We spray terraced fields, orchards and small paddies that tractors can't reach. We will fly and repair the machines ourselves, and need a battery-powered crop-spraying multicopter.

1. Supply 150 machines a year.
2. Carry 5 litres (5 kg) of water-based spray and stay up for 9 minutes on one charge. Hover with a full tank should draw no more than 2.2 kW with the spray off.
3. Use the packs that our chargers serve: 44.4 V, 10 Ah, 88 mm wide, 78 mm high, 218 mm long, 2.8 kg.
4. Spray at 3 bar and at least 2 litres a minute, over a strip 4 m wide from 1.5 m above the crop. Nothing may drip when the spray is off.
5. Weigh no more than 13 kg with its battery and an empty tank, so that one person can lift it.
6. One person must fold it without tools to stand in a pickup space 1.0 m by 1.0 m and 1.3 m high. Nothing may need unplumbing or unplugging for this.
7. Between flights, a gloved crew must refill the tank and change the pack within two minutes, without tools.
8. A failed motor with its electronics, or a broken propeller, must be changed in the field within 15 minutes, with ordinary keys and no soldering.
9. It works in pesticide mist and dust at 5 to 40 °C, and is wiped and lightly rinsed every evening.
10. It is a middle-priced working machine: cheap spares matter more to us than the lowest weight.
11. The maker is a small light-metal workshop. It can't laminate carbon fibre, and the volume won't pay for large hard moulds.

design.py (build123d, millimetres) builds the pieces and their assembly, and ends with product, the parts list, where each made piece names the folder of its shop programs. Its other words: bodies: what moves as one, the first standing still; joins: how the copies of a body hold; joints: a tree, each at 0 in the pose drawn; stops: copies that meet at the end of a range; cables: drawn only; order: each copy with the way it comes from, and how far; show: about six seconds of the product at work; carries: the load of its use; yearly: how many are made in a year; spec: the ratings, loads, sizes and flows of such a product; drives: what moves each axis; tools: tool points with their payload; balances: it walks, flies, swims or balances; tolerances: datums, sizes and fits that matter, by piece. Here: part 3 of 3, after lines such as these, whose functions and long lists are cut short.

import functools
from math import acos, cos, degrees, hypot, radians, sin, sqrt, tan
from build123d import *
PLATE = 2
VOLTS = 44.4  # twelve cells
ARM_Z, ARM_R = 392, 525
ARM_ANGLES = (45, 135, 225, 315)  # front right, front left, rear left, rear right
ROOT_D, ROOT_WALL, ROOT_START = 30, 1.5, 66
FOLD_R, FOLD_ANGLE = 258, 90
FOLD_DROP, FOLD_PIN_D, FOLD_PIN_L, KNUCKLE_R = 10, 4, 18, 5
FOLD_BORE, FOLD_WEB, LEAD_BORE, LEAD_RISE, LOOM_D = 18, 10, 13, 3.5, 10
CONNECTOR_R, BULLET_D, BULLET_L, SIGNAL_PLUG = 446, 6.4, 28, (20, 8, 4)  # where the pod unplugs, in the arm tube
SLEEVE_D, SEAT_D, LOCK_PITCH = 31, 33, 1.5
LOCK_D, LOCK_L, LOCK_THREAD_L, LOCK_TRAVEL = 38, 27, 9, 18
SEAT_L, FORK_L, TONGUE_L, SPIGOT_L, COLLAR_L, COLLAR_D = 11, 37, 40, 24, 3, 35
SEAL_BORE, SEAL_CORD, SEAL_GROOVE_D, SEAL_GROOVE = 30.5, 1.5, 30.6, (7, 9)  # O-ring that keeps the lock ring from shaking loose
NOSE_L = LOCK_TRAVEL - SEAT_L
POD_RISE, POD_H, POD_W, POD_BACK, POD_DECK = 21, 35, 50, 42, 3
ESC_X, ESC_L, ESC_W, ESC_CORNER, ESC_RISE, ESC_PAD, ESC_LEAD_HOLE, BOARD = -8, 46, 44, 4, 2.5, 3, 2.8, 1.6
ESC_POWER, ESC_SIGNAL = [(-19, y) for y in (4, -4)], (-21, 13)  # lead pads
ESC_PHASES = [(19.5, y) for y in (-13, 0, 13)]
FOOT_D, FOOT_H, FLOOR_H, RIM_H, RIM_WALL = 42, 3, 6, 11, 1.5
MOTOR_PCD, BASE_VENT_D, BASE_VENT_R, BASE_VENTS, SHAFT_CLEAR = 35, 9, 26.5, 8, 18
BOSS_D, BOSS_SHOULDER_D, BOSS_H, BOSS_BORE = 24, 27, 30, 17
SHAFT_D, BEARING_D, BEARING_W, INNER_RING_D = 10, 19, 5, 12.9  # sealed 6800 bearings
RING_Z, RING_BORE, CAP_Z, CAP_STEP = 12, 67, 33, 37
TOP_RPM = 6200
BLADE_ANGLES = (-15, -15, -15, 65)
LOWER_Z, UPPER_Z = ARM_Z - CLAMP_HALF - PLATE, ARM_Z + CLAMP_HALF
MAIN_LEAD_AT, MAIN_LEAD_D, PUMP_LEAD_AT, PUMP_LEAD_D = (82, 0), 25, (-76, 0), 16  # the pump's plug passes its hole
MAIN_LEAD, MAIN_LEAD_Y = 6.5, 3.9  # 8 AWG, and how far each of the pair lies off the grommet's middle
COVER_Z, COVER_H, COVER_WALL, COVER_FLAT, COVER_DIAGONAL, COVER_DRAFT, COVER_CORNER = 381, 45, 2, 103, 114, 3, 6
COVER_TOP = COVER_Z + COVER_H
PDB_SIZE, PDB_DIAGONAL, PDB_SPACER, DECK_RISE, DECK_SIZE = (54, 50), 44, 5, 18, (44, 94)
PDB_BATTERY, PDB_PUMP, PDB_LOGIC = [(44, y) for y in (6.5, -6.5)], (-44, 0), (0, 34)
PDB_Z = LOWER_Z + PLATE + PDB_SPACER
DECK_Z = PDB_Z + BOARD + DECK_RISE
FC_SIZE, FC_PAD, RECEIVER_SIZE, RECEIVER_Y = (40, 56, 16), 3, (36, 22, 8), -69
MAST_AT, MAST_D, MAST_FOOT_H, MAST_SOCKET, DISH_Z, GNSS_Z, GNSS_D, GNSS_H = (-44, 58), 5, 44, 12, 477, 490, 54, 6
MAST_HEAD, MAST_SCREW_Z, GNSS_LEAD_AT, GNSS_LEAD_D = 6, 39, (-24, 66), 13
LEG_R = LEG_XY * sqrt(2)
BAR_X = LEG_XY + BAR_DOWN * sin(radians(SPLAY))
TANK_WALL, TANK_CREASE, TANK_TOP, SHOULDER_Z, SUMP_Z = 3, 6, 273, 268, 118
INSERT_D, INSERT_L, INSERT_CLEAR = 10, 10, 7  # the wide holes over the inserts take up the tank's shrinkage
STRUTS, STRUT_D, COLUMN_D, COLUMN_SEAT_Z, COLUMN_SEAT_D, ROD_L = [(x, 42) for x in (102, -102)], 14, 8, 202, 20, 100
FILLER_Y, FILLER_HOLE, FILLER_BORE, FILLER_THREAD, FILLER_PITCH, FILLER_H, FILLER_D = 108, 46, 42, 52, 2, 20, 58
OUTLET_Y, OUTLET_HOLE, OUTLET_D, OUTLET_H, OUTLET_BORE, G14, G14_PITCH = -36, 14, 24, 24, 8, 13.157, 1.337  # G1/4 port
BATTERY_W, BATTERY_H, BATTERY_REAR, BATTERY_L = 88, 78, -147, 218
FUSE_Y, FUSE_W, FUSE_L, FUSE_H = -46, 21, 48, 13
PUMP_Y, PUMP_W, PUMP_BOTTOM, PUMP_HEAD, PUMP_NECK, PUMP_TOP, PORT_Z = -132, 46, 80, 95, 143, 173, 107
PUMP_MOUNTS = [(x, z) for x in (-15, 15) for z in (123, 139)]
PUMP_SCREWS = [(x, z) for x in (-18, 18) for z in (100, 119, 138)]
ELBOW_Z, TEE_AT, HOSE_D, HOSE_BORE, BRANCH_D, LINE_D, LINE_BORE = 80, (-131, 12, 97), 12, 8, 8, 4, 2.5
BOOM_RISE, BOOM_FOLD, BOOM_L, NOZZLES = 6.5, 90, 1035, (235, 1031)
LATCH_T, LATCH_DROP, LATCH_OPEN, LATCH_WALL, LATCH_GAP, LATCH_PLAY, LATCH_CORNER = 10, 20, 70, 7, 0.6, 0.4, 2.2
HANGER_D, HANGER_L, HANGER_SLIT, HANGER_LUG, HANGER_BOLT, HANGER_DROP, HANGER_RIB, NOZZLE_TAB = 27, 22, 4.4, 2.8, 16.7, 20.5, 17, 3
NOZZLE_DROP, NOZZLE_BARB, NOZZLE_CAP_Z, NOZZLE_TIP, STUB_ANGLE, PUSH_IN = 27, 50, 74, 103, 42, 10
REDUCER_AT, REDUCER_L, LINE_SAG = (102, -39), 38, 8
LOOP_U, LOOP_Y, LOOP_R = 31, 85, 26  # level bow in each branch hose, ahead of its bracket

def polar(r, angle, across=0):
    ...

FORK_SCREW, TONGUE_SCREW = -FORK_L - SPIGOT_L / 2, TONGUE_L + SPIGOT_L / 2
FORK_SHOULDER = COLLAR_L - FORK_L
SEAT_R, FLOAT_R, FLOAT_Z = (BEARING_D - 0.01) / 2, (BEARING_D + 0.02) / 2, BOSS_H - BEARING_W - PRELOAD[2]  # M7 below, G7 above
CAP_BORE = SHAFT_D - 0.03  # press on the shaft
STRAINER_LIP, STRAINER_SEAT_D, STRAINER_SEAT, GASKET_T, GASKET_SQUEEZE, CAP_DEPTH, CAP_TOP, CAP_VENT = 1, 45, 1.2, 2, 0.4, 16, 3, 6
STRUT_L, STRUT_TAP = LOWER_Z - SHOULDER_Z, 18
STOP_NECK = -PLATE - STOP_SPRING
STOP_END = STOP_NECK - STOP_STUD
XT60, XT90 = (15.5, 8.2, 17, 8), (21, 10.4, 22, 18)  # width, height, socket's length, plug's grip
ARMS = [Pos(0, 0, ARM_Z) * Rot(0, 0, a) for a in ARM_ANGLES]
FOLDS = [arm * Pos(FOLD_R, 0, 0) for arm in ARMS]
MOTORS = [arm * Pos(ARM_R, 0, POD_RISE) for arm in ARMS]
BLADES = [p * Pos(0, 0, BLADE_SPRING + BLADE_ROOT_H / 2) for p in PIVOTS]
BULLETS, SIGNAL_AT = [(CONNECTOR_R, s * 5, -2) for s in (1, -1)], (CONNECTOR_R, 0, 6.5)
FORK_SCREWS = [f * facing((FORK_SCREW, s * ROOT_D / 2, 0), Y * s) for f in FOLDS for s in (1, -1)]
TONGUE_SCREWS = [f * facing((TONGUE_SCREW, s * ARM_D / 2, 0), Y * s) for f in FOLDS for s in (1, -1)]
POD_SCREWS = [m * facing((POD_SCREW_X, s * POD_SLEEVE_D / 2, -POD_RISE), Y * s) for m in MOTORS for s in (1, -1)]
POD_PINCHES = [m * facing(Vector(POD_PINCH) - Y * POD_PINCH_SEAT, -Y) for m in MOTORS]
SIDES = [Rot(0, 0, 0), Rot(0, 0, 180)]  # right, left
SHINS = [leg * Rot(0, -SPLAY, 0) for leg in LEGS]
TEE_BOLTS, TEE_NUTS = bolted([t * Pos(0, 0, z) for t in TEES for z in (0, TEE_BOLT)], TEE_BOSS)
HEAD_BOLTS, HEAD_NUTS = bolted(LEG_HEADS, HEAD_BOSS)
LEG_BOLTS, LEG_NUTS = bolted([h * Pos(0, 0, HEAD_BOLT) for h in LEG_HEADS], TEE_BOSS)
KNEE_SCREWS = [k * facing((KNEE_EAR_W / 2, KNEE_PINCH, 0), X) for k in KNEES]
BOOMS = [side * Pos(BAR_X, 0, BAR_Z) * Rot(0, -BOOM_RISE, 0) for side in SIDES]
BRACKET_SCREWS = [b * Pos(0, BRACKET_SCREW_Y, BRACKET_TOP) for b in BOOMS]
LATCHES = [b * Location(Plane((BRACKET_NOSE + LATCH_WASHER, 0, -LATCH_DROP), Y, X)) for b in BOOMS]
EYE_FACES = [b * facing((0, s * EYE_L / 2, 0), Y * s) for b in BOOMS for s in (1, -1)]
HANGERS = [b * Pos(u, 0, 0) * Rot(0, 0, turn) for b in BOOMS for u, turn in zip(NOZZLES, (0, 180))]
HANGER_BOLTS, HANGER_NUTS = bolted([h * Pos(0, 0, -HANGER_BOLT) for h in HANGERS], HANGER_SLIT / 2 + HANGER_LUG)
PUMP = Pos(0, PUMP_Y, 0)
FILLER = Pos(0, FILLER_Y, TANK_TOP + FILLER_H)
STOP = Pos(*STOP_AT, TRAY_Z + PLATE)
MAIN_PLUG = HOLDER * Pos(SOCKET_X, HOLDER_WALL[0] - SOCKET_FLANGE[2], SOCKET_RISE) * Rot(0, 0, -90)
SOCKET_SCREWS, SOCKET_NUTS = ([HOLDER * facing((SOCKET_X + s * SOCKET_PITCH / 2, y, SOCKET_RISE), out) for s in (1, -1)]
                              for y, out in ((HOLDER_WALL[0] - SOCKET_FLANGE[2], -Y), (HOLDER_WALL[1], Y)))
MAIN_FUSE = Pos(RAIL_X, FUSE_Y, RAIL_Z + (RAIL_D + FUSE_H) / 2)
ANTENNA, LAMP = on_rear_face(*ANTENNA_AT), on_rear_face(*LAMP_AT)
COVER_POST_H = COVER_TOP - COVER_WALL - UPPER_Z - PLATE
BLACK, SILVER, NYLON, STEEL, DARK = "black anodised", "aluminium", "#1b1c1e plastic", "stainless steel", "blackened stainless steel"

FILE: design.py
AL, SHEET, A2, SPRING, GF = "aluminium 6061-T6", "aluminium 5052-H32", "stainless steel 304", "stainless spring steel 301", "PA6-GF30"


def made(name, material, finish, **more):
    return {name: {"folder": name.lower().replace(" ", "_"), "material": material, "finish": finish, **more}}


def standard(finish, **names):
    return {name.replace("_", " "): {"bought": size, "finish": finish} for name, size in names.items()}


def unit(name, what, material, finish, grams, *threads, **more):
    return {name: {"bought": what, "material": material, "finish": finish, "grams": grams, **({"threads": list(threads)} if threads else {}), **more}}


def thread(male, d, pitch, start, end):
    return {"male": male, "d": d, "pitch": pitch, "from": list(start), "to": list(end)}


MOTOR = "frameless outrunner motor 6215, 170 rpm/V, 44.4 V 1600 W"
PUMP_UNIT = "brushless pump motor with diaphragm head and controller, 48 V 60 W, 5 L/min, IP67"
PACK = "lithium polymer pack 12S 44.4 V 10 Ah 25C with protection board and thermistor"
NOZZLE_THREAD = thread(True, 16, 1.5, (0, 0, -NOZZLE_CAP_Z), (0, 0, -NOZZLE_CAP_Z - 12))
ELBOW_TOP = SUMP_Z - OUTLET_H - ELBOW_Z

pieces = {
    **made("Leg", AL, BLACK), **made("Tee", GF, NYLON), **made("Leg head", GF, NYLON), **made("Skid", AL, BLACK),
    **made("Skid sleeve", "foam", "#33352f rubber"), **made("Side bar", AL, BLACK), **made("Cross tube", AL, BLACK), **made("Knee clamp", AL, SILVER),
    **made("Tank", "HDPE", "#dcdad4 plastic"), **made("Stop ring", AL, BLACK),
    **made("Strut", AL, BLACK, threads=[thread(False, 6, 1, (0, 0, 0), (0, 0, STRUT_TAP)), thread(False, 5, 0.8, (0, 0, STRUT_L), (0, 0, STRUT_L - STRUT_TAP))]),
    **made("Filler neck", "HDPE", "#dcdad4 plastic", threads=[thread(True, FILLER_THREAD, FILLER_PITCH, (0, 0, 7), (0, 0, FILLER_H))]),
    **made("Filler cap", "PP", NYLON, threads=[thread(False, FILLER_THREAD, FILLER_PITCH, (0, 0, -CAP_DEPTH), (0, 0, -3))]),
    **made("Cap gasket", "rubber FKM", "black rubber"), **made("Outlet boss", "HDPE", NYLON), **made("Pump carrier", SHEET, BLACK),
    **made("Tank sleeve", AL, SILVER), **made("Front pad", "rubber EPDM", "black rubber"), **made("Socket holder", "PA12", NYLON),
    **made("Battery stop", AL, BLACK, threads=[thread(True, 4, 0.7, (0, 0, STOP_NECK), (0, 0, STOP_END))]),
    **made("Rim seal", "foam", "black rubber"), **made("Arm seal", "foam", "black rubber"),  # closed-cell EPDM, adhesive on one side
    **made("Tray", SHEET, BLACK), **made("Battery pad", "rubber EPDM", "black rubber"), **made("Rail post", AL, SILVER), **made("Rail", AL, "grey anodised"),
    **made("Lower plate", AL, BLACK), **made("Upper plate", AL, BLACK), **made("Root clamp", AL, BLACK), **made("Deck", AL, BLACK),
    **made("Distribution board", "FR4", "green"), **made("Controller pad", "foam", "#33352f rubber"), **made("Cover", "ASA", "white plastic"),
    **made("Mast foot", AL, BLACK), **made("Mast", AL, BLACK), **made("Dish", AL, BLACK),
    **made("Root tube", AL, BLACK), **made("Arm tube", AL, BLACK), **made("Tongue", AL, BLACK),
    **made("Fork", AL, BLACK, threads=[thread(True, SEAT_D, LOCK_PITCH, (FORK_SHOULDER, 0, 0), (-NOSE_L, 0, 0))]),
    **made("Lock ring", AL, BLACK, threads=[thread(False, SEAT_D, LOCK_PITCH, (0, 0, 0), (0, 0, LOCK_THREAD_L))]),
    **made("Pod", AL, BLACK), **made("Pod lid", AL, BLACK), **made("Speed controller", "FR4", "green"),
    **made("Motor base", AL, BLACK), **made("Bell cap", AL, BLACK), **made("Motor shaft", "stainless steel 303", STEEL),
    **made("Bearing spacer", "stainless steel 303", STEEL), **made("Shaft washer", "stainless steel 303", STEEL), **made("Propeller plate", AL, BLACK),
    **made("Blade CCW", GF, NYLON), **made("Blade CW", GF, NYLON),
    **made("Boom bracket", AL, BLACK), **made("Boom eye", GF, NYLON), **made("Boom", AL, BLACK), **made("Latch", AL, BLACK),
    **made("Latch bush", "stainless steel 303", STEEL), **made("Blade bush", "stainless steel 303", STEEL), **made("Nozzle hanger", GF, NYLON),

    **standard(DARK, Tee_bolt="ISO7380 M3x30", Tee_nut="ISO10511 M3", Cross_tube_bolt="ISO7380 M3x30", Cross_tube_nut="ISO10511 M3", Head_bolt="ISO4762 M3x40",
               Head_nut="ISO10511 M3", Leg_bolt="ISO7380 M3x30", Leg_nut="ISO10511 M3", Pinch_screw="ISO4762 M3x12", Controller_screw="ISO7380 M3x12",
               Tank_rod=f"ROD M6x{ROD_L}", Stop_knob="DIN466 M4", Mast_screw="ISO4762 M3x4", Blade_screw="ISO7380 M4x25",
               Bracket_screw="ISO7380 M4x6", Carrier_bolt="ISO7380 M4x30", Carrier_nut="ISO10511 M4", Clamp_bolt="ISO4762 M3x45",
               Holder_bolt="ISO4762 M4x45", Socket_screw="ISO7380 M3x12", Socket_nut="ISO10511 M3"),
    **standard(STEEL, Knee_screw="ISO7380 M4x14", Tank_screw="ISO7380 M5x20", Tank_nut="ISO10511 M6",
               Pump_head_screw="ISO4762 M3x10", Pump_screw="ISO4762 M4x12", Rail_bolt="ISO7380 M4x40", Rail_nut="ISO10511 M4", Clamp_nut="ISO10511 M3",
               Board_screw="ISO7380 M3x16", Deck_screw="ISO7380 M3x8", Cover_screw="ISO7380 M3x6", Antenna_nut="ISO4035 M6x0.75", Mast_nut="ISO4035 M6",
               Fork_screw="ISO7380 M3x5", Tongue_screw="ISO7380 M3x5", Pod_screw="ISO7380 M3x5",
               Lid_screw="ISO7380 M3x8", Controller_nut="ISO10511 M3", Motor_screw="ISO4762 M4x10", Shaft_screw="ISO7380 M5x10",
               Bearing_outer="BEARING 6800", Bearing_inner="BEARING 6800", Latch_screw="ISO7380 M5x20",
               Hanger_bolt="ISO7380 M3x14", Hanger_nut="ISO10511 M3"),
    **standard("black rubber", Lock_seal=f"ORING {SEAL_BORE}x{SEAL_CORD}"), **standard("clear", Status_lamp="LED 5"),
    **unit("Tank insert", "blind mould-in insert M5, 10 x 10, knurled and waisted", "brass C360", "brass", 5, thread(False, 5, 0.8, (0, 0, 0), (0, 0, 1.5 - INSERT_L))),
    **unit("Strut screw", "ultra-low head screw M5 x 12", A2, STEEL, 2.2, thread(True, 5, 0.8, (0, 0, 0), (0, 0, -12))),
    **unit("Tray washer", "large washer ISO 7093 M5", A2, STEEL, 1.5), **unit("Tank washer", "large washer ISO 7093 M6", A2, STEEL, 2.8),
    **unit("Mast washer", "large washer ISO 7093 M6", A2, STEEL, 2.8), **unit("Boom pin", "grooved pin ISO 8740 3 x 24", A2, STEEL, 1.3),
    **unit("Blade washer", "thrust washer 10 x 16 x 1.5", "acetal (POM)", "white plastic", 0.3), **unit("Controller spacer", "spacer 6 x 3.2 x 2.5", AL, SILVER, 0.1),
    **unit("Hose clamp", "ear clamp 13.3 x 6", A2, STEEL, 1.5), **unit("Vent valve", "duckbill vent valve 6", "rubber FKM", "black rubber", 0.3),
    **unit("Main fuse", "bolt-down fuse 58 V 125 A in an in-line holder", "PA6", NYLON, 28),
    **unit("Main grommet", "sealing grommet 25 x 2 for two leads of 6.5", "rubber EPDM", "black rubber", 2),
    **unit("Stator", MOTOR, "electrical steel M270-35A", "#4f7a3a paint", 135), **unit("Winding", MOTOR, "copper", "copper", 60),
    **unit("Magnet ring", MOTOR, "mild steel S235", "#26292d paint", 95),
    **unit("Pump", PUMP_UNIT, GF, NYLON, 310, *(thread(False, 4, 0.7, (x, PUMP_W / 2, z), (x, PUMP_W / 2 - 10, z)) for x, z in PUMP_MOUNTS),
           *(thread(False, 3, 0.5, (x, -PUMP_W / 2, z), (x, 12 - PUMP_W / 2, z)) for x, z in PUMP_SCREWS)),
    **unit("Pump rotor", PUMP_UNIT, "stainless steel 420", STEEL, 75),
    **unit("Battery", PACK, "PVC", "#eeeeea plastic", 2790), **unit("Battery handle", PACK, "fabric", "#b9cc1e plastic", 10),
    **unit("Battery strap", "hook-and-loop webbing strap 20 x 400", "fabric", NYLON, 9), **unit("Cable tie", "cable tie 4 x 150", "PA6", NYLON, 1, flexible=True),
    **unit("Battery socket", "XT90E panel socket, 90 A, 180 A peak", "PA6", "#e6a817 plastic", 11),
    **unit("Battery plug", "XT90-S anti-spark plug, 90 A, 180 A peak", "PA6", "#e6a817 plastic", 7),
    **unit("Arm socket", "XT60PW board socket, 45 A", "PA6", "#e6a817 plastic", 5), **unit("Arm plug", "XT60 plug, 45 A", "PA6", "#e6a817 plastic", 4),
    **unit("Flight controller", "flight controller with inertial sensors and barometer, 5 V 3 W", "ABS", "#3a3d42 plastic", 55),
    **unit("Receiver", "radio receiver 2.4 GHz, 5 V 0.5 W", "ABS", NYLON, 12),
    **unit("Antenna", "rod antenna 2.4 GHz with bulkhead socket", "TPE", "#2c2e30 plastic", 14, thread(True, 6, 0.75, (0, 0, 0), (0, 0, -7))),
    **unit("Satellite antenna", "GNSS antenna with compass, 5 V 0.5 W", "ABS", "#2c2e30 plastic", 28),
    **unit("Grommet", "split grommet 3 x 13 x 2", "rubber EPDM", "black rubber", 0.7), **unit("Board spacer", "spacer 6 x 3.2 x 5", "PA6", "white plastic", 0.1),
    **unit("Pump grommet", "split grommet 6 x 16 x 2", "rubber EPDM", "black rubber", 1), **unit("Lead grommet", "sleeved grommet 7 x 9 x 3", "silicone", "black rubber", 0.3),
    **unit("Cord grip", "split cord grip grommet 8 x 20 x 4", "silicone", "black rubber", 2),
    **unit("Cover post", "hexagon standoff M3 x 12", "brass C360", "brass", 2, thread(False, 3, 0.5, (0, 0, 0), (0, 0, COVER_POST_H))),
    **unit("Deck post", "hexagon standoff M3 x 18", "brass C360", "brass", 3, thread(False, 3, 0.5, (0, 0, 0), (0, 0, DECK_RISE))),
    **unit("Strainer", "filler strainer 42, 50 mesh", "PP", "white plastic", 6),
    **unit("Outlet elbow", "push-in swivel elbow G1/4 x 12 with face seal", "acetal (POM)", NYLON, 16, thread(True, G14, G14_PITCH, (0, 0, ELBOW_TOP), (0, 0, ELBOW_TOP + 10))),
    **unit("Hose tee", "push-in tee 8 x 12 x 8", "acetal (POM)", NYLON, 12), **unit("Reducer", "push-in reducing union 8 x 4", "acetal (POM)", "#1c2030 plastic", 6),
    **unit("Suction hose", "polyurethane hose 12 x 8, suction length", "TPU", "#7a4a26 plastic", 22, tube=HOSE_D),
    **unit("Pressure hose", "polyurethane hose 12 x 8, pressure length", "TPU", "#7a4a26 plastic", 14, tube=HOSE_D),
    **unit("Feed line", "polyurethane hose 4 x 2.5, short", "TPU", "#b9b4a4 plastic", 1, tube=LINE_D),
    **unit("Boom line", "polyurethane hose 4 x 2.5, long", "TPU", "#b9b4a4 plastic", 7, tube=LINE_D),
    **unit("Nozzle body", "nozzle body with anti-drip valve, push-in 4, through", "PP", NYLON, 32, NOZZLE_THREAD),
    **unit("End nozzle body", "nozzle body with anti-drip valve, push-in 4, end", "PP", NYLON, 29, NOZZLE_THREAD),
    **unit("Nozzle cap", "nozzle cap with flat-fan tip 110-015 and filter", "acetal (POM)", "#12a37f plastic", 9, thread(False, 16, 1.5, (0, 0, 0), (0, 0, -12))),
    **unit("Boom plug", "ribbed tube plug 20 x 1", "LDPE", NYLON, 2, flexible=True),
    **unit("Blade spring", "wave spring 16 x 10, free height 1.7, 70 N at 0.7", SPRING, STEEL, 0.3),
    **unit("Latch spring", "disc spring DIN 2093 B14, 14 x 7.2 x 0.5, free height 0.9, 270 N at 0.6", SPRING, STEEL, 0.4),
    **unit("Latch washer", "friction washer 7.2 x 14 x 1", "phenolic laminate", NYLON, 0.2),
    **unit("Boom spring", "nested wave spring 24.4 x 20.3, two turns, free height 2, 380 N at 1.5", SPRING, STEEL, 1.1),
    **unit("Boom washer", "friction washer 20.3 x 24.4 x 1, friction 0.4", "phenolic laminate", NYLON, 0.2),
    **unit("Stop spring", "disc spring DIN 2093 C12.5, 12.5 x 6.2 x 0.35, free height 0.8, 110 N at 0.6", SPRING, STEEL, 0.3),
    **unit("Bearing spring", "bearing preload wave spring 18.6 x 16, free height 2.5, 20 N at 1", SPRING, STEEL, 0.1),
    **unit("Fold pin", f"coiled spring pin ISO 8748 {FOLD_PIN_D} x {FOLD_PIN_L}", "stainless steel 420", STEEL, 1.3),
    **unit("Thermal pad", "gap filler pad 12 x 40 x 3, 3 W/mK, Shore 00-30, self-adhesive", "silicone", "grey rubber", 4),
    **unit("Potting", "two-part silicone potting compound, 0.7 W/mK", "silicone", "#2c2e30 rubber", 22),
    **unit("Supply connector", "pair of 4 mm bullet connectors in a sleeve, 60 A", "brass C360", "#b3221c plastic", 3.5),
    **unit("Signal connector", "pair of keyed three-pole connectors, 2 A", "PA6", NYLON, 0.8),
}


def point(place, x=0, y=0, z=0):
    return [round(v, 3) for v in (place * Pos(x, y, z)).position]


def way(place, x=0, y=0, z=0):
    return [round(v, 6) for v in ((place * Pos(x, y, z)).position - place.position).normalized()]


def of(index, each=1):
    """The copy numbers that belong to the arm or side of that index."""
    return range(index * each + 1, (index + 1) * each + 1)


def copies(index, **counts):
    return [f"{name.replace('_', ' ')}-{n}" for name, each in counts.items() for n in of(index, each)]


def joined(first, second, how, count, each=1):
    return [[f"{first}-{n}", f"{second}-{k + 1}", how] for k in range(count) for n in of(k, each)]


SPIN = (1, -1, 1, -1)  # diagonal rotors turn the same way
BLADE_COPIES = [[f"Blade {'CCW' if spin > 0 else 'CW'}-{n}" for n in of(k // 2, 2)] for k, spin in enumerate(SPIN)]
PARKED = [spin * (90 + a - blade) % 180 for spin, a, blade in zip(SPIN, ARM_ANGLES, BLADE_ANGLES)]  # blades square to their arm
UNLOCKED = -360 * LOCK_TRAVEL / LOCK_PITCH
BLADE_SWING = (-113.2, 118.7)  # either way against the root of the other blade

bodies, joints, stops = {"frame": ["Lower plate-1"], "pump shaft": ["Pump rotor-1"], "cap": ["Filler cap-1", "Cap gasket-1", "Vent valve-1"]}, [], []
bodies["turn button"] = ["Battery stop-1", "Stop knob-1"]
for k, n in enumerate(of(0, 4)):
    bodies[f"arm {n}"] = copies(k, Tongue=1, Lock_seal=1, Tongue_screw=2, Arm_tube=1, Pod=1, Cord_grip=1, Pod_screw=2, Pinch_screw=1, Pod_lid=1, Lid_screw=4,
                                Thermal_pad=1, Speed_controller=1, Controller_spacer=2, Controller_screw=2, Controller_nut=2, Potting=1, Supply_connector=2, Signal_connector=1,
                                Motor_base=1, Lead_grommet=1, Motor_screw=4, Stator=1, Winding=1, Bearing_outer=2, Bearing_spring=1)
    bodies[f"propeller {n}"] = copies(k, Bell_cap=1, Magnet_ring=1, Motor_shaft=1, Bearing_inner=2, Bearing_spacer=1, Shaft_washer=1, Shaft_screw=1,
                                      Propeller_plate=2, Blade_bush=2, Blade_spring=2, Blade_washer=2, Blade_screw=2)
    bodies[f"lock ring {n}"] = [f"Lock ring-{n}"]
    joints += [
        {"name": f"lock {n}", "type": "screw", "on": "frame", "moves": f"lock ring {n}", "at": point(FOLDS[k]), "axis": way(FOLDS[k], x=1), "pitch": LOCK_PITCH,
         "range": [UNLOCKED, 0], "holds_by": [f"Lock seal-{n}", f"Lock ring-{n}"]},
        {"name": f"fold {n}", "type": "hinge", "on": "frame", "moves": f"arm {n}", "at": point(FOLDS[k], z=-FOLD_DROP), "axis": way(FOLDS[k], y=1), "range": [0, FOLD_ANGLE],
         "after": {f"lock {n}": UNLOCKED, f"rotor {n}": PARKED[k]}, "holds_by": [f"Lock ring-{n}", f"Tongue-{n}"]},
        {"name": f"rotor {n}", "type": "hinge", "on": f"arm {n}", "moves": f"propeller {n}", "at": point(MOTORS[k]), "axis": [0, 0, SPIN[k]]}]
    stops += [{"joint": f"fold {n}", "at": at, "between": [f"Tongue-{n}", f"Fork-{n}"]} for at in (0, FOLD_ANGLE)]
    stops += [{"joint": f"lock {n}", "at": at, "between": [f"Lock ring-{n}", f"{other}-{n}"]} for at, other in ((0, "Tongue"), (UNLOCKED, "Stop ring"))]
    for b, blade, other in zip(of(k, 2), BLADE_COPIES[k], BLADE_COPIES[k][::-1]):
        bodies[f"blade {b}"] = [blade]
        joints.append({"name": f"blade fold {b}", "type": "hinge", "on": f"propeller {n}", "moves": f"blade {b}", "at": point(BLADES[b - 1]), "axis": [0, 0, SPIN[k]],
                       "range": list(BLADE_SWING), "holds_by": [f"Blade spring-{b}", blade]})
        stops += [{"joint": f"blade fold {b}", "at": at, "between": [blade, other]} for at in BLADE_SWING]
for k, n in enumerate(of(0, 2)):
    bodies[f"boom {n}"] = copies(k, Boom_eye=1, Boom_washer=2, Boom_pin=1, Boom=1, Boom_plug=1, Nozzle_hanger=2, Hanger_bolt=2, Hanger_nut=2, Nozzle_body=1, End_nozzle_body=1,
                                 Nozzle_cap=2, Reducer=1, Feed_line=1, Boom_line=1)
    bodies[f"hook {n}"] = [f"Latch-{n}"]
    joints += [
        {"name": f"latch {n}", "type": "hinge", "on": "frame", "moves": f"hook {n}", "at": point(LATCHES[k]), "axis": way(LATCHES[k], z=-1), "range": [0, LATCH_OPEN],
         "holds_by": [f"Latch spring-{n}", f"Latch-{n}"]},
        {"name": f"boom fold {n}", "type": "hinge", "on": "frame", "moves": f"boom {n}", "at": point(BOOMS[k]), "axis": way(BOOMS[k], y=-1), "range": [0, BOOM_FOLD],
         "after": {f"latch {n}": LATCH_OPEN}, "holds_by": [f"Boom spring-{2 * n}", f"Boom washer-{2 * n}"]}]
    stops += [{"joint": f"boom fold {n}", "at": at, "between": [f"Boom eye-{n}", f"Boom bracket-{n}"]} for at in (0, BOOM_FOLD)]
    stops += [{"joint": f"latch {n}", "at": at, "between": [f"Latch-{n}", f"Boom eye-{n}"]} for at in (0, LATCH_OPEN)]
joints.append({"name": "pump", "type": "hinge", "on": "frame", "moves": "pump shaft", "at": point(PUMP, z=PUMP_NECK), "axis": [0, 0, 1]})
joints.append({"name": "battery stop", "type": "hinge", "on": "frame", "moves": "turn button", "at": point(STOP), "axis": [0, 0, 1], "holds_by": ["Stop spring-1", "Stop knob-1"]})
joints.append({"name": "filler", "type": "screw", "on": "frame", "moves": "cap", "at": point(FILLER), "axis": [0, 0, 1], "pitch": FILLER_PITCH,
               "range": [0, 360 * CAP_DEPTH / FILLER_PITCH], "comes_out": True, "holds_by": ["Cap gasket-1", "Filler neck-1"]})

joins = [
    ["Filler neck-1", "Tank-1", "weld"], ["Outlet boss-1", "Tank-1", "weld"],  # spin welds
    *joined("Tank insert", "Tank", "overmould", 1, 4), *joined("Tank sleeve", "Tank", "overmould", 1, 2),
    *joined("Knee clamp", "Leg", "clamp", 4), *joined("Pod", "Arm tube", "clamp", 4), *joined("Nozzle hanger", "Boom", "clamp", 2, 2),
    ["Hose clamp-1", "Suction hose-1", "clamp"], ["Hose clamp-2", "Pressure hose-1", "clamp"],
    *joined("Fold pin", "Fork", "press", 4), *([f"Bearing outer-{2 * n - 1}", f"Motor base-{n}", "press"] for n in of(0, 4)), *joined("Motor shaft", "Bell cap", "press", 4),
    *joined("Boom pin", "Boom eye", "press", 2), *joined("Boom plug", "Boom", "press", 2), ["Cap gasket-1", "Filler cap-1", "press"],
    ["Suction hose-1", "Pump-1", "press"], ["Pressure hose-1", "Pump-1", "press"],
    ["Suction hose-1", "Outlet elbow-1", "press"], ["Pressure hose-1", "Hose tee-1", "press"], *joined("Feed line", "Reducer", "press", 2),
    *joined("Feed line", "Nozzle body", "press", 2), *joined("Boom line", "Nozzle body", "press", 2), *joined("Boom line", "End nozzle body", "press", 2),
    ["Battery plug-1", "Battery socket-1", "press"], *joined("Arm plug", "Arm socket", "press", 4),
    *joined("Arm socket", "Distribution board", "solder", 1, 4),
    *joined("Fork", "Root tube", "glue", 4), *joined("Tongue", "Arm tube", "glue", 4), *joined("Stator", "Motor base", "glue", 4), *joined("Magnet ring", "Bell cap", "glue", 4),
    *joined("Skid sleeve", "Skid", "glue", 2, 2), ["Dish-1", "Mast-1", "glue"], ["Status lamp-1", "Cover-1", "glue"],
    *joined("Battery pad", "Tray", "glue", 1, 2), *joined("Thermal pad", "Pod lid", "glue", 4), ["Controller pad-1", "Deck-1", "glue"],  # adhesive tape
    ["Front pad-1", "Tray-1", "glue"], *joined("Rim seal", "Lower plate", "glue", 1, 4), *joined("Arm seal", "Root tube", "glue", 4), *joined("Potting", "Pod lid", "glue", 4),
    ["Flight controller-1", "Controller pad-1", "glue"], ["Receiver-1", "Upper plate-1", "glue"], ["Satellite antenna-1", "Dish-1", "glue"],  # adhesive tape
    ["Battery handle-1", "Battery-1", "glue"],  # the webbing runs round the cells under the pack's wrap
    ["Grommet-1", "Cover-1", "snap"], ["Pump grommet-1", "Lower plate-1", "snap"], ["Main grommet-1", "Lower plate-1", "snap"], ["Vent valve-1", "Filler cap-1", "snap"],
    *joined("Lead grommet", "Motor base", "snap", 4), *joined("Cord grip", "Pod", "snap", 4),
    *joined("Battery strap", "Battery", "tie", 1, 2), *joined("Battery strap", "Tray", "tie", 1, 2), *joined("Cable tie", "Rail", "tie", 1, 2),
    *joined("Cable tie", "Main fuse", "tie", 1, 2)]
# Every screw that has no lock nut is set with thread locker, which no join names
# The bolts across bare tubes are shear pins: their lock nuts are run up snug and don't squeeze the tube

UP, DOWN = [0, 0, 1], [0, 0, -1]


def put(names, direction=None, travel=0, **more):
    return {"put": [names] if isinstance(names, str) else names, **({"from": direction, "travel": travel} if direction else {}), **more}


def driven(name, places, numbers, travel):
    """Screws or nuts, each along its own axis."""
    return [put(f"{name}-{n}", way(places[n - 1], z=1), travel) for n in numbers]


def group(name, steps, direction=None, travel=0):
    return [{"group": name, "steps": steps}, put("@" + name, direction, travel)]


def tee_bolt(n):
    return driven("Tee bolt", TEE_BOLTS, [n], 32) + driven("Tee nut", TEE_NUTS, [n], 6)


def leg_steps(n):
    down = way(SHINS[n - 1], z=-1)
    return [put(f"Leg-{n}"), put(f"Tee-{n + 4}", down, 130), *tee_bolt(2 * n + 7), put(f"Tee-{n}", down, 24), *tee_bolt(2 * n)]


def side_steps(k):
    n, (a, b), back, ahead = k + 1, of(k, 2), way(SIDES[k], y=-1), way(SIDES[k], y=1)
    eye = [put(f"Boom eye-{n}"), *(step for name in ("Boom washer", "Boom spring") for step in driven(name, EYE_FACES, (a, b), 3))]
    return [*group(f"leg {a}", leg_steps(a)), put(f"Side bar-{n}", back, 24), *tee_bolt(2 * a + 8),
            *group(f"bracket {n}", [put(f"Boom bracket-{n}"), *group(f"eye {n}", eye, way(BOOMS[k], z=1), 32)], back, 115), *driven("Bracket screw", BRACKET_SCREWS, [n], 8),
            *group(f"leg {b}", leg_steps(b), back, 24), *tee_bolt(2 * b + 8), put(f"Skid-{n}", back, 380), *tee_bolt(2 * a - 1), *tee_bolt(2 * b - 1),
            put(f"Skid sleeve-{a}", ahead, 150), put(f"Skid sleeve-{b}", back, 150)]


def root_steps(k):
    n, out = k + 1, way(ARMS[k], x=1)
    return [put(f"Root tube-{n}"), put(f"Leg head-{n}", out, 100), *driven("Head bolt", HEAD_BOLTS, [n], 42), *driven("Head nut", HEAD_NUTS, [n], 6),
            put(f"Arm seal-{n}", way(ARMS[k], x=-1), 50)]


def arm_steps(k):
    """The loom goes out through the arm from the hub, small connectors first; the pod, a potted unit, is plugged to it and clamped on."""
    n, (low, high), inward, out = k + 1, of(k, 2), way(ARMS[k], x=-1), way(ARMS[k], x=1)
    motor = [put(f"Motor base-{n}"), put(f"Lead grommet-{n}", UP, 14), put([f"Bearing outer-{low}", f"Bearing inner-{low}"], DOWN, 7), put(f"Bearing spacer-{n}", UP, 27),
             put(f"Bearing spring-{n}", UP, 8), put([f"Bearing outer-{high}", f"Bearing inner-{high}"], UP, 7), put(copies(k, Stator=1, Winding=1), UP, 22),
             *group(f"bell {n}", [put(f"Bell cap-{n}"), put(f"Motor shaft-{n}", UP, 42), put(f"Magnet ring-{n}", DOWN, 8)], UP, 36),
             put(f"Shaft washer-{n}", DOWN, 4), put(f"Shaft screw-{n}", DOWN, 12)]
    lid = [put(f"Pod lid-{n}"), put(f"Thermal pad-{n}", UP, 4), put(copies(k, Controller_screw=2), DOWN, 14), put(copies(k, Controller_spacer=2), UP, 12),
           put(f"Speed controller-{n}", UP, 9), put(copies(k, Controller_nut=2), UP, 8)]
    fold = [put(f"Tongue-{n}"), put(f"Lock seal-{n}", inward, 16), put(f"Fork-{n}", inward, 14), put(f"Fold pin-{n}", way(ARMS[k], y=1), 28),
            put(f"Lock ring-{n}", inward, 75), put(f"Stop ring-{n}", inward, 30), put(f"Arm tube-{n}", out, 26), *driven("Tongue screw", TONGUE_SCREWS, of(k, 2), 8)]
    pod = [put(f"Pod-{n}"), put(f"Cord grip-{n}", inward, 36), *group(f"motor {n}", motor, UP, 8), put(copies(k, Motor_screw=4), DOWN, 45),
           *group(f"lid {n}", lid, DOWN, 22), put(copies(k, Lid_screw=4), DOWN, 10), put(f"Potting-{n}", in_place="poured")]
    return [*group(f"fold {n}", fold, out, 26), *driven("Fork screw", FORK_SCREWS, of(k, 2), 8),
            put(f"Arm plug-{n}", path=[[8.5 * v for v in out], [0, 0, 9], [4 * v for v in inward], [0, 0, 45]]),
            put(copies(k, Supply_connector=2, Signal_connector=1), out, 55), *group(f"pod {n}", pod, out, 30),
            *driven("Pod screw", POD_SCREWS, of(k, 2), 8), *driven("Pinch screw", POD_PINCHES, [n], 15)]


def propeller_steps(k):
    low, high = of(k, 2)
    return [put(f"Propeller plate-{low}", UP, 6), put(copies(k, Blade_bush=2), UP, 4), put(copies(k, Blade_spring=2), UP, 12), put(BLADE_COPIES[k], UP, 12),
            put(copies(k, Blade_washer=2), UP, 4), put(f"Propeller plate-{high}", UP, 6), put(copies(k, Blade_screw=2), UP, 27)]


def boom_steps(k):
    n, out = k + 1, way(BOOMS[k], x=1)
    steps = [put(f"Latch bush-{n}", out, 16), put(f"Latch washer-{n}", out, 16), put(f"Latch-{n}", out, 16), put(f"Latch spring-{n}", out, 16), put(f"Latch screw-{n}", out, 22),
             put(f"Boom-{n}", out, 37), put(f"Boom pin-{n}", way(BOOMS[k], z=1), 28)]
    for h, body, u in zip(of(k, 2), ("Nozzle body", "End nozzle body"), NOZZLES):
        steps += [put(f"Nozzle hanger-{h}", out, BOOM_L + HANGER_L + 5 - u), put(f"{body}-{n}", way(BOOMS[k], z=-1), 12), *driven("Hanger bolt", HANGER_BOLTS, [h], 16),
                  *driven("Hanger nut", HANGER_NUTS, [h], 7), put(f"Nozzle cap-{h}", way(BOOMS[k], z=-1), 14)]
    return steps + [put(f"Boom plug-{n}", out, 12), put(f"Boom line-{n}", in_place="threaded"), put(f"Feed line-{n}", way(BOOMS[k], x=-1), 12),
                    put(f"Reducer-{n}", way(BOOMS[k], x=-1), 12)]


carrier = [put("Pump carrier-1"), put(["Pump-1", "Pump rotor-1"], [0, -1, 0], 10), put(copies(0, Pump_head_screw=6), [0, -1, 0], 12), put(copies(0, Pump_screw=4), [0, 1, 0], 14),
           put("Cross tube-1", UP, 20), put(copies(0, Carrier_bolt=2), UP, 32), put(copies(0, Carrier_nut=2), DOWN, 10)]
tray = [put("Tray-1"), put(copies(0, Battery_pad=2), UP, 5), put(copies(0, Rail_post=4), UP, 5), put(copies(0, Rail=2), UP, 5), put(copies(0, Rail_bolt=3), UP, 42),
        put("Socket holder-1", UP, 10), put("Holder bolt-1", UP, 47), put(copies(0, Rail_nut=4), DOWN, 8), put("Front pad-1", [0, -1, 0], 5),
        put("Battery socket-1", [0, -1, 0], 24), *driven("Socket screw", SOCKET_SCREWS, of(0, 2), 14), *driven("Socket nut", SOCKET_NUTS, of(0, 2), 7)]
tank = [put(copies(0, Tank_insert=4, Tank_sleeve=2)), put("Tank-1", DOWN, 75),  # moulded round them
        put("Filler neck-1", UP, 6), put("Outlet boss-1", DOWN, 6)]
hub = [put("Lower plate-1"), put(["Pump grommet-1", "Main grommet-1"], UP, 6), put(copies(0, Strut=2), DOWN, 5), put(copies(0, Strut_screw=2), UP, 14),
       put(copies(0, Board_screw=4), DOWN, 18), put(copies(0, Board_spacer=4), UP, 16),
       *group("board", [put("Distribution board-1"), put(copies(0, Arm_socket=4), UP, 5)], UP, 12), put(copies(0, Deck_post=4), UP, 10),
       put(copies(0, Clamp_bolt=16), DOWN, 47), put(copies(0, Root_clamp=8), UP, 45),  # the bolts guide the clamps and the upper plate
       *(step for k in range(4) for step in group(f"root {k + 1}", root_steps(k), UP, 50)), put(copies(1, Root_clamp=8), UP, 27), put("Upper plate-1", UP, 9),
       put(copies(0, Rim_seal=4), UP, 40), put(copies(0, Clamp_nut=12), UP, 7), put(copies(0, Cover_post=4), UP, 7), put("Deck-1", UP, 16), put(copies(0, Deck_screw=4), UP, 18),
       put("Controller pad-1", UP, 14), put("Flight controller-1", UP, 12), put("Receiver-1", UP, 5)]
cover = [put("Cover-1"), put("Grommet-1", UP, 6), put("Status lamp-1", way(LAMP, z=-1), 10), put("Antenna-1", way(ANTENNA, z=1), 9), put("Antenna nut-1", way(ANTENNA, z=-1), 7),
         put("Mast foot-1", UP, 9), put("Mast washer-1", DOWN, 7), put("Mast nut-1", DOWN, 7), put("Mast-1", UP, 14), put("Mast screw-1", [1, 0, 0], 6),
         put("Dish-1", UP, 11), put("Satellite antenna-1", UP, 5)]
order = [
    *group("carrier", carrier), *(step for k in range(2) for step in group(f"side {k + 1}", side_steps(k), way(SIDES[k], x=1), 26)),
    put(copies(0, Cross_tube_bolt=2), UP, 32), put(copies(0, Cross_tube_nut=2), DOWN, 7), *group("tank", tank, UP, 290),
    *(put(f"Knee clamp-{n}", UP, 105) for n in of(0, 4)), *group("tray", tray, UP, 100), put(copies(0, Tray_washer=4), UP, 4), put(copies(0, Tank_screw=4), UP, 22),
    *driven("Knee screw", KNEE_SCREWS, of(0, 4), 18),
    put("Outlet elbow-1", DOWN, 12), put(["Suction hose-1", "Pressure hose-1"], in_place="threaded"), put(copies(0, Hose_clamp=2), in_place="threaded"),
    put("Hose tee-1", [0, 1, 0], 12), put("Strainer-1", UP, 48), *group("cap", [put("Filler cap-1"), put("Cap gasket-1", DOWN, 18), put("Vent valve-1", UP, 12)], UP, 18),
    put("Main fuse-1", UP, 5), put(copies(0, Cable_tie=2), in_place="tied"),
    *group("hub", hub, UP, 115), *driven("Leg bolt", LEG_BOLTS, of(0, 4), 32), *driven("Leg nut", LEG_NUTS, of(0, 4), 6),
    put(copies(0, Tank_rod=2), DOWN, 103), put(copies(0, Tank_washer=2), DOWN, 40), put(copies(0, Tank_nut=2), DOWN, 40),
    *(step for k in range(4) for step in arm_steps(k)),
    *(step for k in range(2) for step in boom_steps(k)), *group("cover", cover, UP, 48), put(copies(0, Cover_screw=4), UP, 8),
    *(step for k in range(4) for step in propeller_steps(k)),
    put(["Battery-1", "Battery handle-1"], [0, -1, 0], 240), put(copies(0, Battery_strap=2), in_place="tied"),
    put("Battery stop-1", UP, 14), put("Stop spring-1", DOWN, 12), put("Stop knob-1", DOWN, 12), put("Battery plug-1", [0, -1, 0], 10)]


def run(body, place, *stations):
    """Stations of a cable, each x, y, z and a direction, in the frame of that place."""
    return [[body, point(place, *s[:3]), way(place, *s[3:])] for s in stations]


def cable(d, colour, *runs):
    return {"d": d, "finish": colour, "through": [station for part in runs for station in part]}


def cores(d, colours, *stations):
    """Two or three cores that lie together along one way."""
    side, ways = Vector(1, 2, 3), [[] for _ in colours]
    for station in stations:
        middle, ahead = Vector(station[:3]), Vector(station[3:]).normalized()
        side = (side - ahead * side.dot(ahead)).normalized()
        for k, points in enumerate(ways):
            u, v = polar(d / sqrt(3), 120 * k)
            points.append((*(middle + side * u + ahead.cross(side) * v), *ahead))
    return [cable(d, colour, run("frame", HERE, *points)) for colour, points in zip(colours, ways)]


RED, DULL, HERE = "#b3221c rubber", "black rubber", Location()
PDB_TOP, FC_Z, ESC_TOP = PDB_Z + BOARD, DECK_Z + PLATE + FC_PAD, ESC_RISE + BOARD - POD_H
LOOPS_Z = COVER_TOP - COVER_WALL - 4
PLUG_END, PLUG_DROP = PDB_DIAGONAL + XT60[3], PDB_TOP + XT60[1] / 2 - ARM_Z


def along_arm(k, y, z):
    """Over the leg head's bolt, through the fold, and in loose turns that pay out the length which the fold takes."""
    mouth, pitch, r = FOLD_R + TONGUE_L + SPIGOT_L, 48, 6.2
    turns = [(mouth - 4, 0, 0, 1, 0, 0), *((mouth + 12 + pitch * a / 360, *polar(r, a + 90), pitch / radians(360), *polar(r, a + 180)) for a in range(0, 631, 90))]
    return (run("frame", ARMS[k], (LEG_R, y, z + 3.5, 1, 0, 0), (FOLD_R - 30, y, z, 1, 0, 0)),
            run(f"arm {k + 1}", ARMS[k], (FOLD_R + 30, y, z, 1, 0, 0), *((x, u + 1.2 * y, v + z - 3, *ahead) for x, u, v, *ahead in turns)))


# Supply: 44.4 V from the 12S pack through the XT90-S plug, its panel socket and the 125 A fuse (8 AWG; 50 A in hover, 130 A for seconds) to the distribution board.
#   Pulling the plug cuts all drives.
#   44.4 V, 32 A peak each: board, XT60, 12 AWG pair in the arm, bullet connectors (a socket on plus, a pin on minus), speed controller, three phase leads, motor.
#     The speed controller limits the motor to 36 A, which is 2 N m. The rotor's angle is sensed on the phases.
#   44.4 V, 2 A: board, fuse, three-pin plug, pump lead (supply, return and pulse width), the pump's own controller.
#   5 V, 2 A: the board's converter, flight controller; from there receiver, satellite antenna and status lamp. The radio arms and disarms the motors.
#   Signals: flight controller, one lead in each arm (throttle out, current and temperature back), keyed connector, speed controller.
# Signal, antenna and logic leads have more cores than are drawn; those in a pod are 40 longer, so that its lid can hang beside it, and its tails 100, to reach their connectors
cables = []
for k, angle in enumerate(ARM_ANGLES):
    sx, sy = (round(v) for v in polar(sqrt(2), angle))
    # A braided sleeve, glued in the fork, holds the three leads together and keeps them off the tube's mouth, the bolt and the seam
    cables.append(cable(LOOM_D, DULL, run("frame", ARMS[k], (ROOT_START - 2, 0, -2, 1, 0, 0.2), (LEG_R, 0, LEAD_RISE + 3.5, 1, 0, 0), (FOLD_R - 30, 0, LEAD_RISE, 1, 0, 0)),
                        run(f"arm {k + 1}", ARMS[k], (FOLD_R + 30, 0, LEAD_RISE, 1, 0, 0), (FOLD_R + TONGUE_SCREW, 0, 1, 1, 0, 0))))
    for colour, (x, y), (r, u, v) in zip((RED, DULL), ESC_POWER, BULLETS):
        cables.append(cable(4, colour, run("frame", ARMS[k], (PLUG_END, 0.9 * y, PLUG_DROP, 1, 0, 0)), *along_arm(k, 0.55 * y, 2),
                            run(f"arm {k + 1}", ARMS[k], (r - BULLET_L / 2, u, v, 1, 0, 0), (r - BULLET_L / 4, u, v, 1, 0, 0))))
        cables.append(cable(4, colour, run(f"arm {k + 1}", ARMS[k], (r + BULLET_L / 4, u, v, 1, 0, 0), (r + BULLET_L / 2, u, v, 1, 0, 0)),
                            run(f"arm {k + 1}", MOTORS[k], (2 - POD_BACK, 0.52 * y, -0.7 - POD_RISE, 1, 0, -0.1), (ESC_X + x, y, ESC_TOP, 0.4, 0, -1))))
    cables.append(cable(2.5, DULL, run("frame", HERE, (sx * (FC_SIZE[0] / 2 - 4), sy * 18, FC_Z + 5, sx, 0, 0)), run("frame", ARMS[k], (ROOT_START + 6, 0, 8, 1, 0, 0)),
                        *along_arm(k, 0, 6.5), run(f"arm {k + 1}", ARMS[k] * Pos(SIGNAL_AT), (-BULLET_L / 2, 0, 0, 1, 0, 0), (BULLET_L / 2, 0, 0, 1, 0, 0)),
                        run(f"arm {k + 1}", MOTORS[k], (2 - POD_BACK, 0, 2.4 - POD_RISE, 1, 0, 0), (ESC_X + ESC_SIGNAL[0], ESC_SIGNAL[1], ESC_TOP, 0, 0.3, -1))))
    for colour, (x, y), turn in zip((RED, DULL, "#2456b0 rubber"), ESC_PHASES, (-60, 180, 60)):
        u, v = polar(1.85, turn)
        cables.append(cable(3.2, colour, run(f"arm {k + 1}", MOTORS[k], (BASE_VENT_R + u, v, RIM_H - 1, 0, 0, -1), (BASE_VENT_R + u, v, -POD_DECK, 0, 0, -1),
                                             (ESC_X + x + 7, 0.6 * y, -11.5, -1, 0.05 * y, -0.3), (ESC_X + x, y, ESC_TOP, 0, 0, -1))))
plus, minus = (run("frame", HERE, (x, y, PDB_TOP, 0, 0, 1), (x + 19.5, 0.8 * y, PDB_TOP + 19.5, 1, 0, 0), (MAIN_LEAD_AT[0], s * MAIN_LEAD_Y, PDB_TOP, 0, 0, -1),
                   (MAIN_LEAD_AT[0], s * MAIN_LEAD_Y, LOWER_Z - 4, 0, 0, -1)) for (x, y), s in zip(PDB_BATTERY, (1, -1)))
cables += [cable(MAIN_LEAD, RED, plus, run("frame", MAIN_FUSE, (0, FUSE_L / 2, 0, 0, -1, 0))),
           cable(MAIN_LEAD, RED, run("frame", MAIN_FUSE, (0, -FUSE_L / 2, 0, 0, -1, 0)), run("frame", MAIN_PLUG, (-XT90[2], 5, 0, 1, 0, 0))),
           cable(MAIN_LEAD, DULL, minus, run("frame", MAIN_FUSE, (-14, 0, 12, -0.1, -1, -0.3)), run("frame", MAIN_PLUG, (-XT90[2], -5, 0, 1, 0.2, 0)))]
for colour, s in ((RED, 1), (DULL, -1)):
    cables.append(cable(MAIN_LEAD, colour, run("frame", HERE, (BATTERY_W / 2, BATTERY_REAR + 12, 350 + 5 * s, 1, 0, 0), (104 + 4 * s, -170, 336 + 5 * s, 0.1, -1, -0.5),
                                         (84 + 4 * s, -194, 320 + 5 * s, -1, 0, -0.1), (64 + 4 * s, -170, 326 + 3 * s, 0.1, 1, 0.2)), run("frame", MAIN_PLUG, (XT90[3], 5 * s, 0, -1, 0, 0))))

cables += [
    *cores(2.5, (RED, DULL, DULL), (*PDB_PUMP, PDB_TOP + 9, -0.3, 0, 1), (-61, 0, PDB_TOP + 18, -1, 0, 0), (*PUMP_LEAD_AT, LOWER_Z + 8, 0, 0, -1), (*PUMP_LEAD_AT, LOWER_Z - 4, 0, 0, -1),
           (-68, -30, 352, 0.1, -1, 0), (-70, -85, 346, -0.2, -1, -0.4), (-86, -122, 326, -0.6, -0.6, -0.8), (-99, -134, 292, 0, -0.1, -1), (-84, -136, TANK_TOP + 4, 1, 0, 0),
           (76, -136, TANK_TOP + 4, 1, 0, 0), (103, -128, 255, 0.3, 0.3, -1), (101, -120, 182, -0.4, 0.1, -1), (74, -117, 139, -1, 0, -1), (PUMP_W / 2, PUMP_Y + 12, 121, -1, 0, 0)),
    *cores(1.3, (RED, DULL, DULL), (*PDB_LOGIC, PDB_TOP + 6, 0, 1, 1), (0, 51, DECK_Z, 0, 0, 1), (0, FC_SIZE[1] / 2 - 4, FC_Z + 11, 0, -1, 0)),
    *cores(1.1, (RED, DULL, DULL), (-6, 4 - FC_SIZE[1] / 2, FC_Z + 11, 0, -1, 0), (-6, RECEIVER_Y + RECEIVER_SIZE[1] / 2 - 4, UPPER_Z + PLATE + 4, 0, -1, 0)),
    # The three leads to the cover lie in loops over the upper plate, so that they are plugged with the cover held 110 up
    cable(1.5, DULL, run("frame", HERE, (RECEIVER_SIZE[0] / 2, RECEIVER_Y, UPPER_Z + PLATE + 4, 1, 0, 0), (29, -52, LOOPS_Z, 0, 1, 0), (40, -20, LOOPS_Z, 1, 0, 0),
                         (52, -52, LOOPS_Z, 0, -1, 0), (34, -84, LOOPS_Z, -1, -0.4, -0.1), (24, -89, 410, -0.3, -0.3, -1)),
          run("frame", ANTENNA, (0, 0, -7, -0.3, -0.3, 1))),
    *cores(1, (RED, DULL), (6, 4 - FC_SIZE[1] / 2, FC_Z + 11, 0, -1, 0), (-12, -44, LOOPS_Z, -1, 0, 0), (-36, -22, LOOPS_Z, 0, 1, 0), (-43, -12, LOOPS_Z, -1, 0, 0),
           (-50, -50, LOOPS_Z, 0, -1, 0), (-20, -87, LOOPS_Z - 2, 1, -0.2, -0.3), (-4, -88, 406, 0.5, 0, -1), (*point(LAMP, z=-7), *way(LAMP, z=1))),
    cable(2.5, DULL, run("frame", HERE, (MAST_AT[0] + 8, MAST_AT[1] + 22, GNSS_Z, 0, 0, -1), (MAST_AT[0] + 3, MAST_AT[1] + 8, 460, 0, 0, -1), (*GNSS_LEAD_AT, COVER_TOP + 2, 0, 0, -1),
                         (*GNSS_LEAD_AT, COVER_TOP - 3, 0, 0, -1), (-14, 70, LOOPS_Z - 4, 1, 0.3, 0), (40, 74, LOOPS_Z, 1, 0, 0), (54, 60, LOOPS_Z, 0, -1, 0),
                         (40, 48, LOOPS_Z, -1, 0, 0), (6, 48, LOOPS_Z - 1, -1, 0, 0), (-8, FC_SIZE[1] / 2 - 4, FC_Z + 11, 0, -1, 0)))]
# The two branch hoses, polyurethane 8 x 5, stand among the cables because they bend. Each stays connected:
# with its bow the left one is 225 long and the right one 490, and the folded booms take about 180 and 440
for k, s in enumerate((1, -1)):
    x, y, z = TEE_AT
    mouth, drop = REDUCER_AT[0] - REDUCER_L / 2, REDUCER_AT[1]
    under = [(0, y + 6, z - 6, 1, 0, 0), (-x + LOOP_R, y, z - 6, 1, 0, 0)] if s > 0 else []
    cables.append(cable(BRANCH_D, "#d8cba4 plastic", run("frame", HERE, *((x + s * u, y, z, s, 0, 0) for u in (16, 16 + PUSH_IN)), *under,
                                                         (s * (BAR_X + 10), (y + LOOP_Y) / 2, z - 7, 0.1 * s, 1, -0.1)),
                        run(f"boom {k + 1}", BOOMS[k], (LOOP_U, s * LOOP_Y, drop, 1, 0, 0), (LOOP_U + LOOP_R, s * LOOP_Y / 2, drop, 0.1, -s, 0),
                            *((u, 0, drop, 1, 0, 0) for u in (mouth, mouth + PUSH_IN)))))

tolerances = {
    "Motor shaft": {"features": [{"at": [SHAFT_D / 2, 0, CAP_Z], "size": [-0.01, 0], "ra": 0.8}]},  # tight in the bell cap, and the seat of both bearings
    "Bell cap": {"features": [{"at": [CAP_BORE / 2, 0, CAP_Z], "size": "H6", "ra": 0.8}]},
    "Motor base": {"features": [{"at": [SEAT_R, 0, BEARING_W / 2], "size": [-0.011, 0.01], "ra": 0.8},  # 19 M7
                                {"at": [FLOAT_R, 0, BOSS_H - BEARING_W / 2], "size": [-0.013, 0.008], "ra": 0.8}]},  # 19 G7
}

product = {
    "name": "Crop-spraying quadcopter", "yearly": 150, "balances": True, "pieces": pieces, "bodies": bodies, "joins": joins, "joints": joints, "stops": stops,
    "drives": [*({"joint": f"rotor {n}", "by": [f"Stator-{n}", f"Magnet ring-{n}"], "rated": 1.2, "peak": 2, "speed": TOP_RPM * 6} for n in of(0, 4)),
               {"joint": "pump", "by": ["Pump-1", "Pump rotor-1"], "rated": 0.15, "peak": 0.3, "speed": 3000 * 6}],
    "tools": [{"on": "Tank-1", "at": [0, 0, 215], "payload_kg": 5}],
    "carries": [{"on": ["Tank-1"], "newtons": 50}],
    "cables": cables, "order": order, "tolerances": tolerances,
    "show": [{"move": {**{f"rotor {n}": 2160 + PARKED[n - 1] for n in of(0, 4)}, "pump": 2160}, "seconds": 3, "steady": True},
             {"move": {**{f"lock {n}": UNLOCKED for n in of(0, 4)}, **{f"latch {n}": LATCH_OPEN for n in of(0, 2)}}, "seconds": 0.6},
             {"move": {**{f"fold {n}": FOLD_ANGLE for n in of(0, 4)}, **{f"boom fold {n}": BOOM_FOLD for n in of(0, 2)}}, "seconds": 1.2},
             {"move": {**{f"fold {n}": 0 for n in of(0, 4)}, **{f"boom fold {n}": 0 for n in of(0, 2)}}, "seconds": 1.2},
             {"move": {**{f"lock {n}": 0 for n in of(0, 4)}, **{f"latch {n}": 0 for n in of(0, 2)}}, "seconds": 0.6}],
    "spec": {"grams": 7500 + 2800,
             "size": [2430, None, 500], "volts": VOLTS, "watts": 2200, "run_hours": 0.15,
             # The way to the pump is under suction, and the branch hoses lie between the two flows
             "flows": [{"of": "water", "bar": 3, "in": [0, OUTLET_Y, SUMP_Z + 1], "out": [TEE_AT[0] + 12, *TEE_AT[1:]], "bore": 5},
                       {"of": "water", "bar": 3, "in": point(BOOMS[0], REDUCER_AT[0] - 5, 0, REDUCER_AT[1]), "out": point(HANGERS[1], z=6 - NOZZLE_TIP), "bore": 2}]},
}
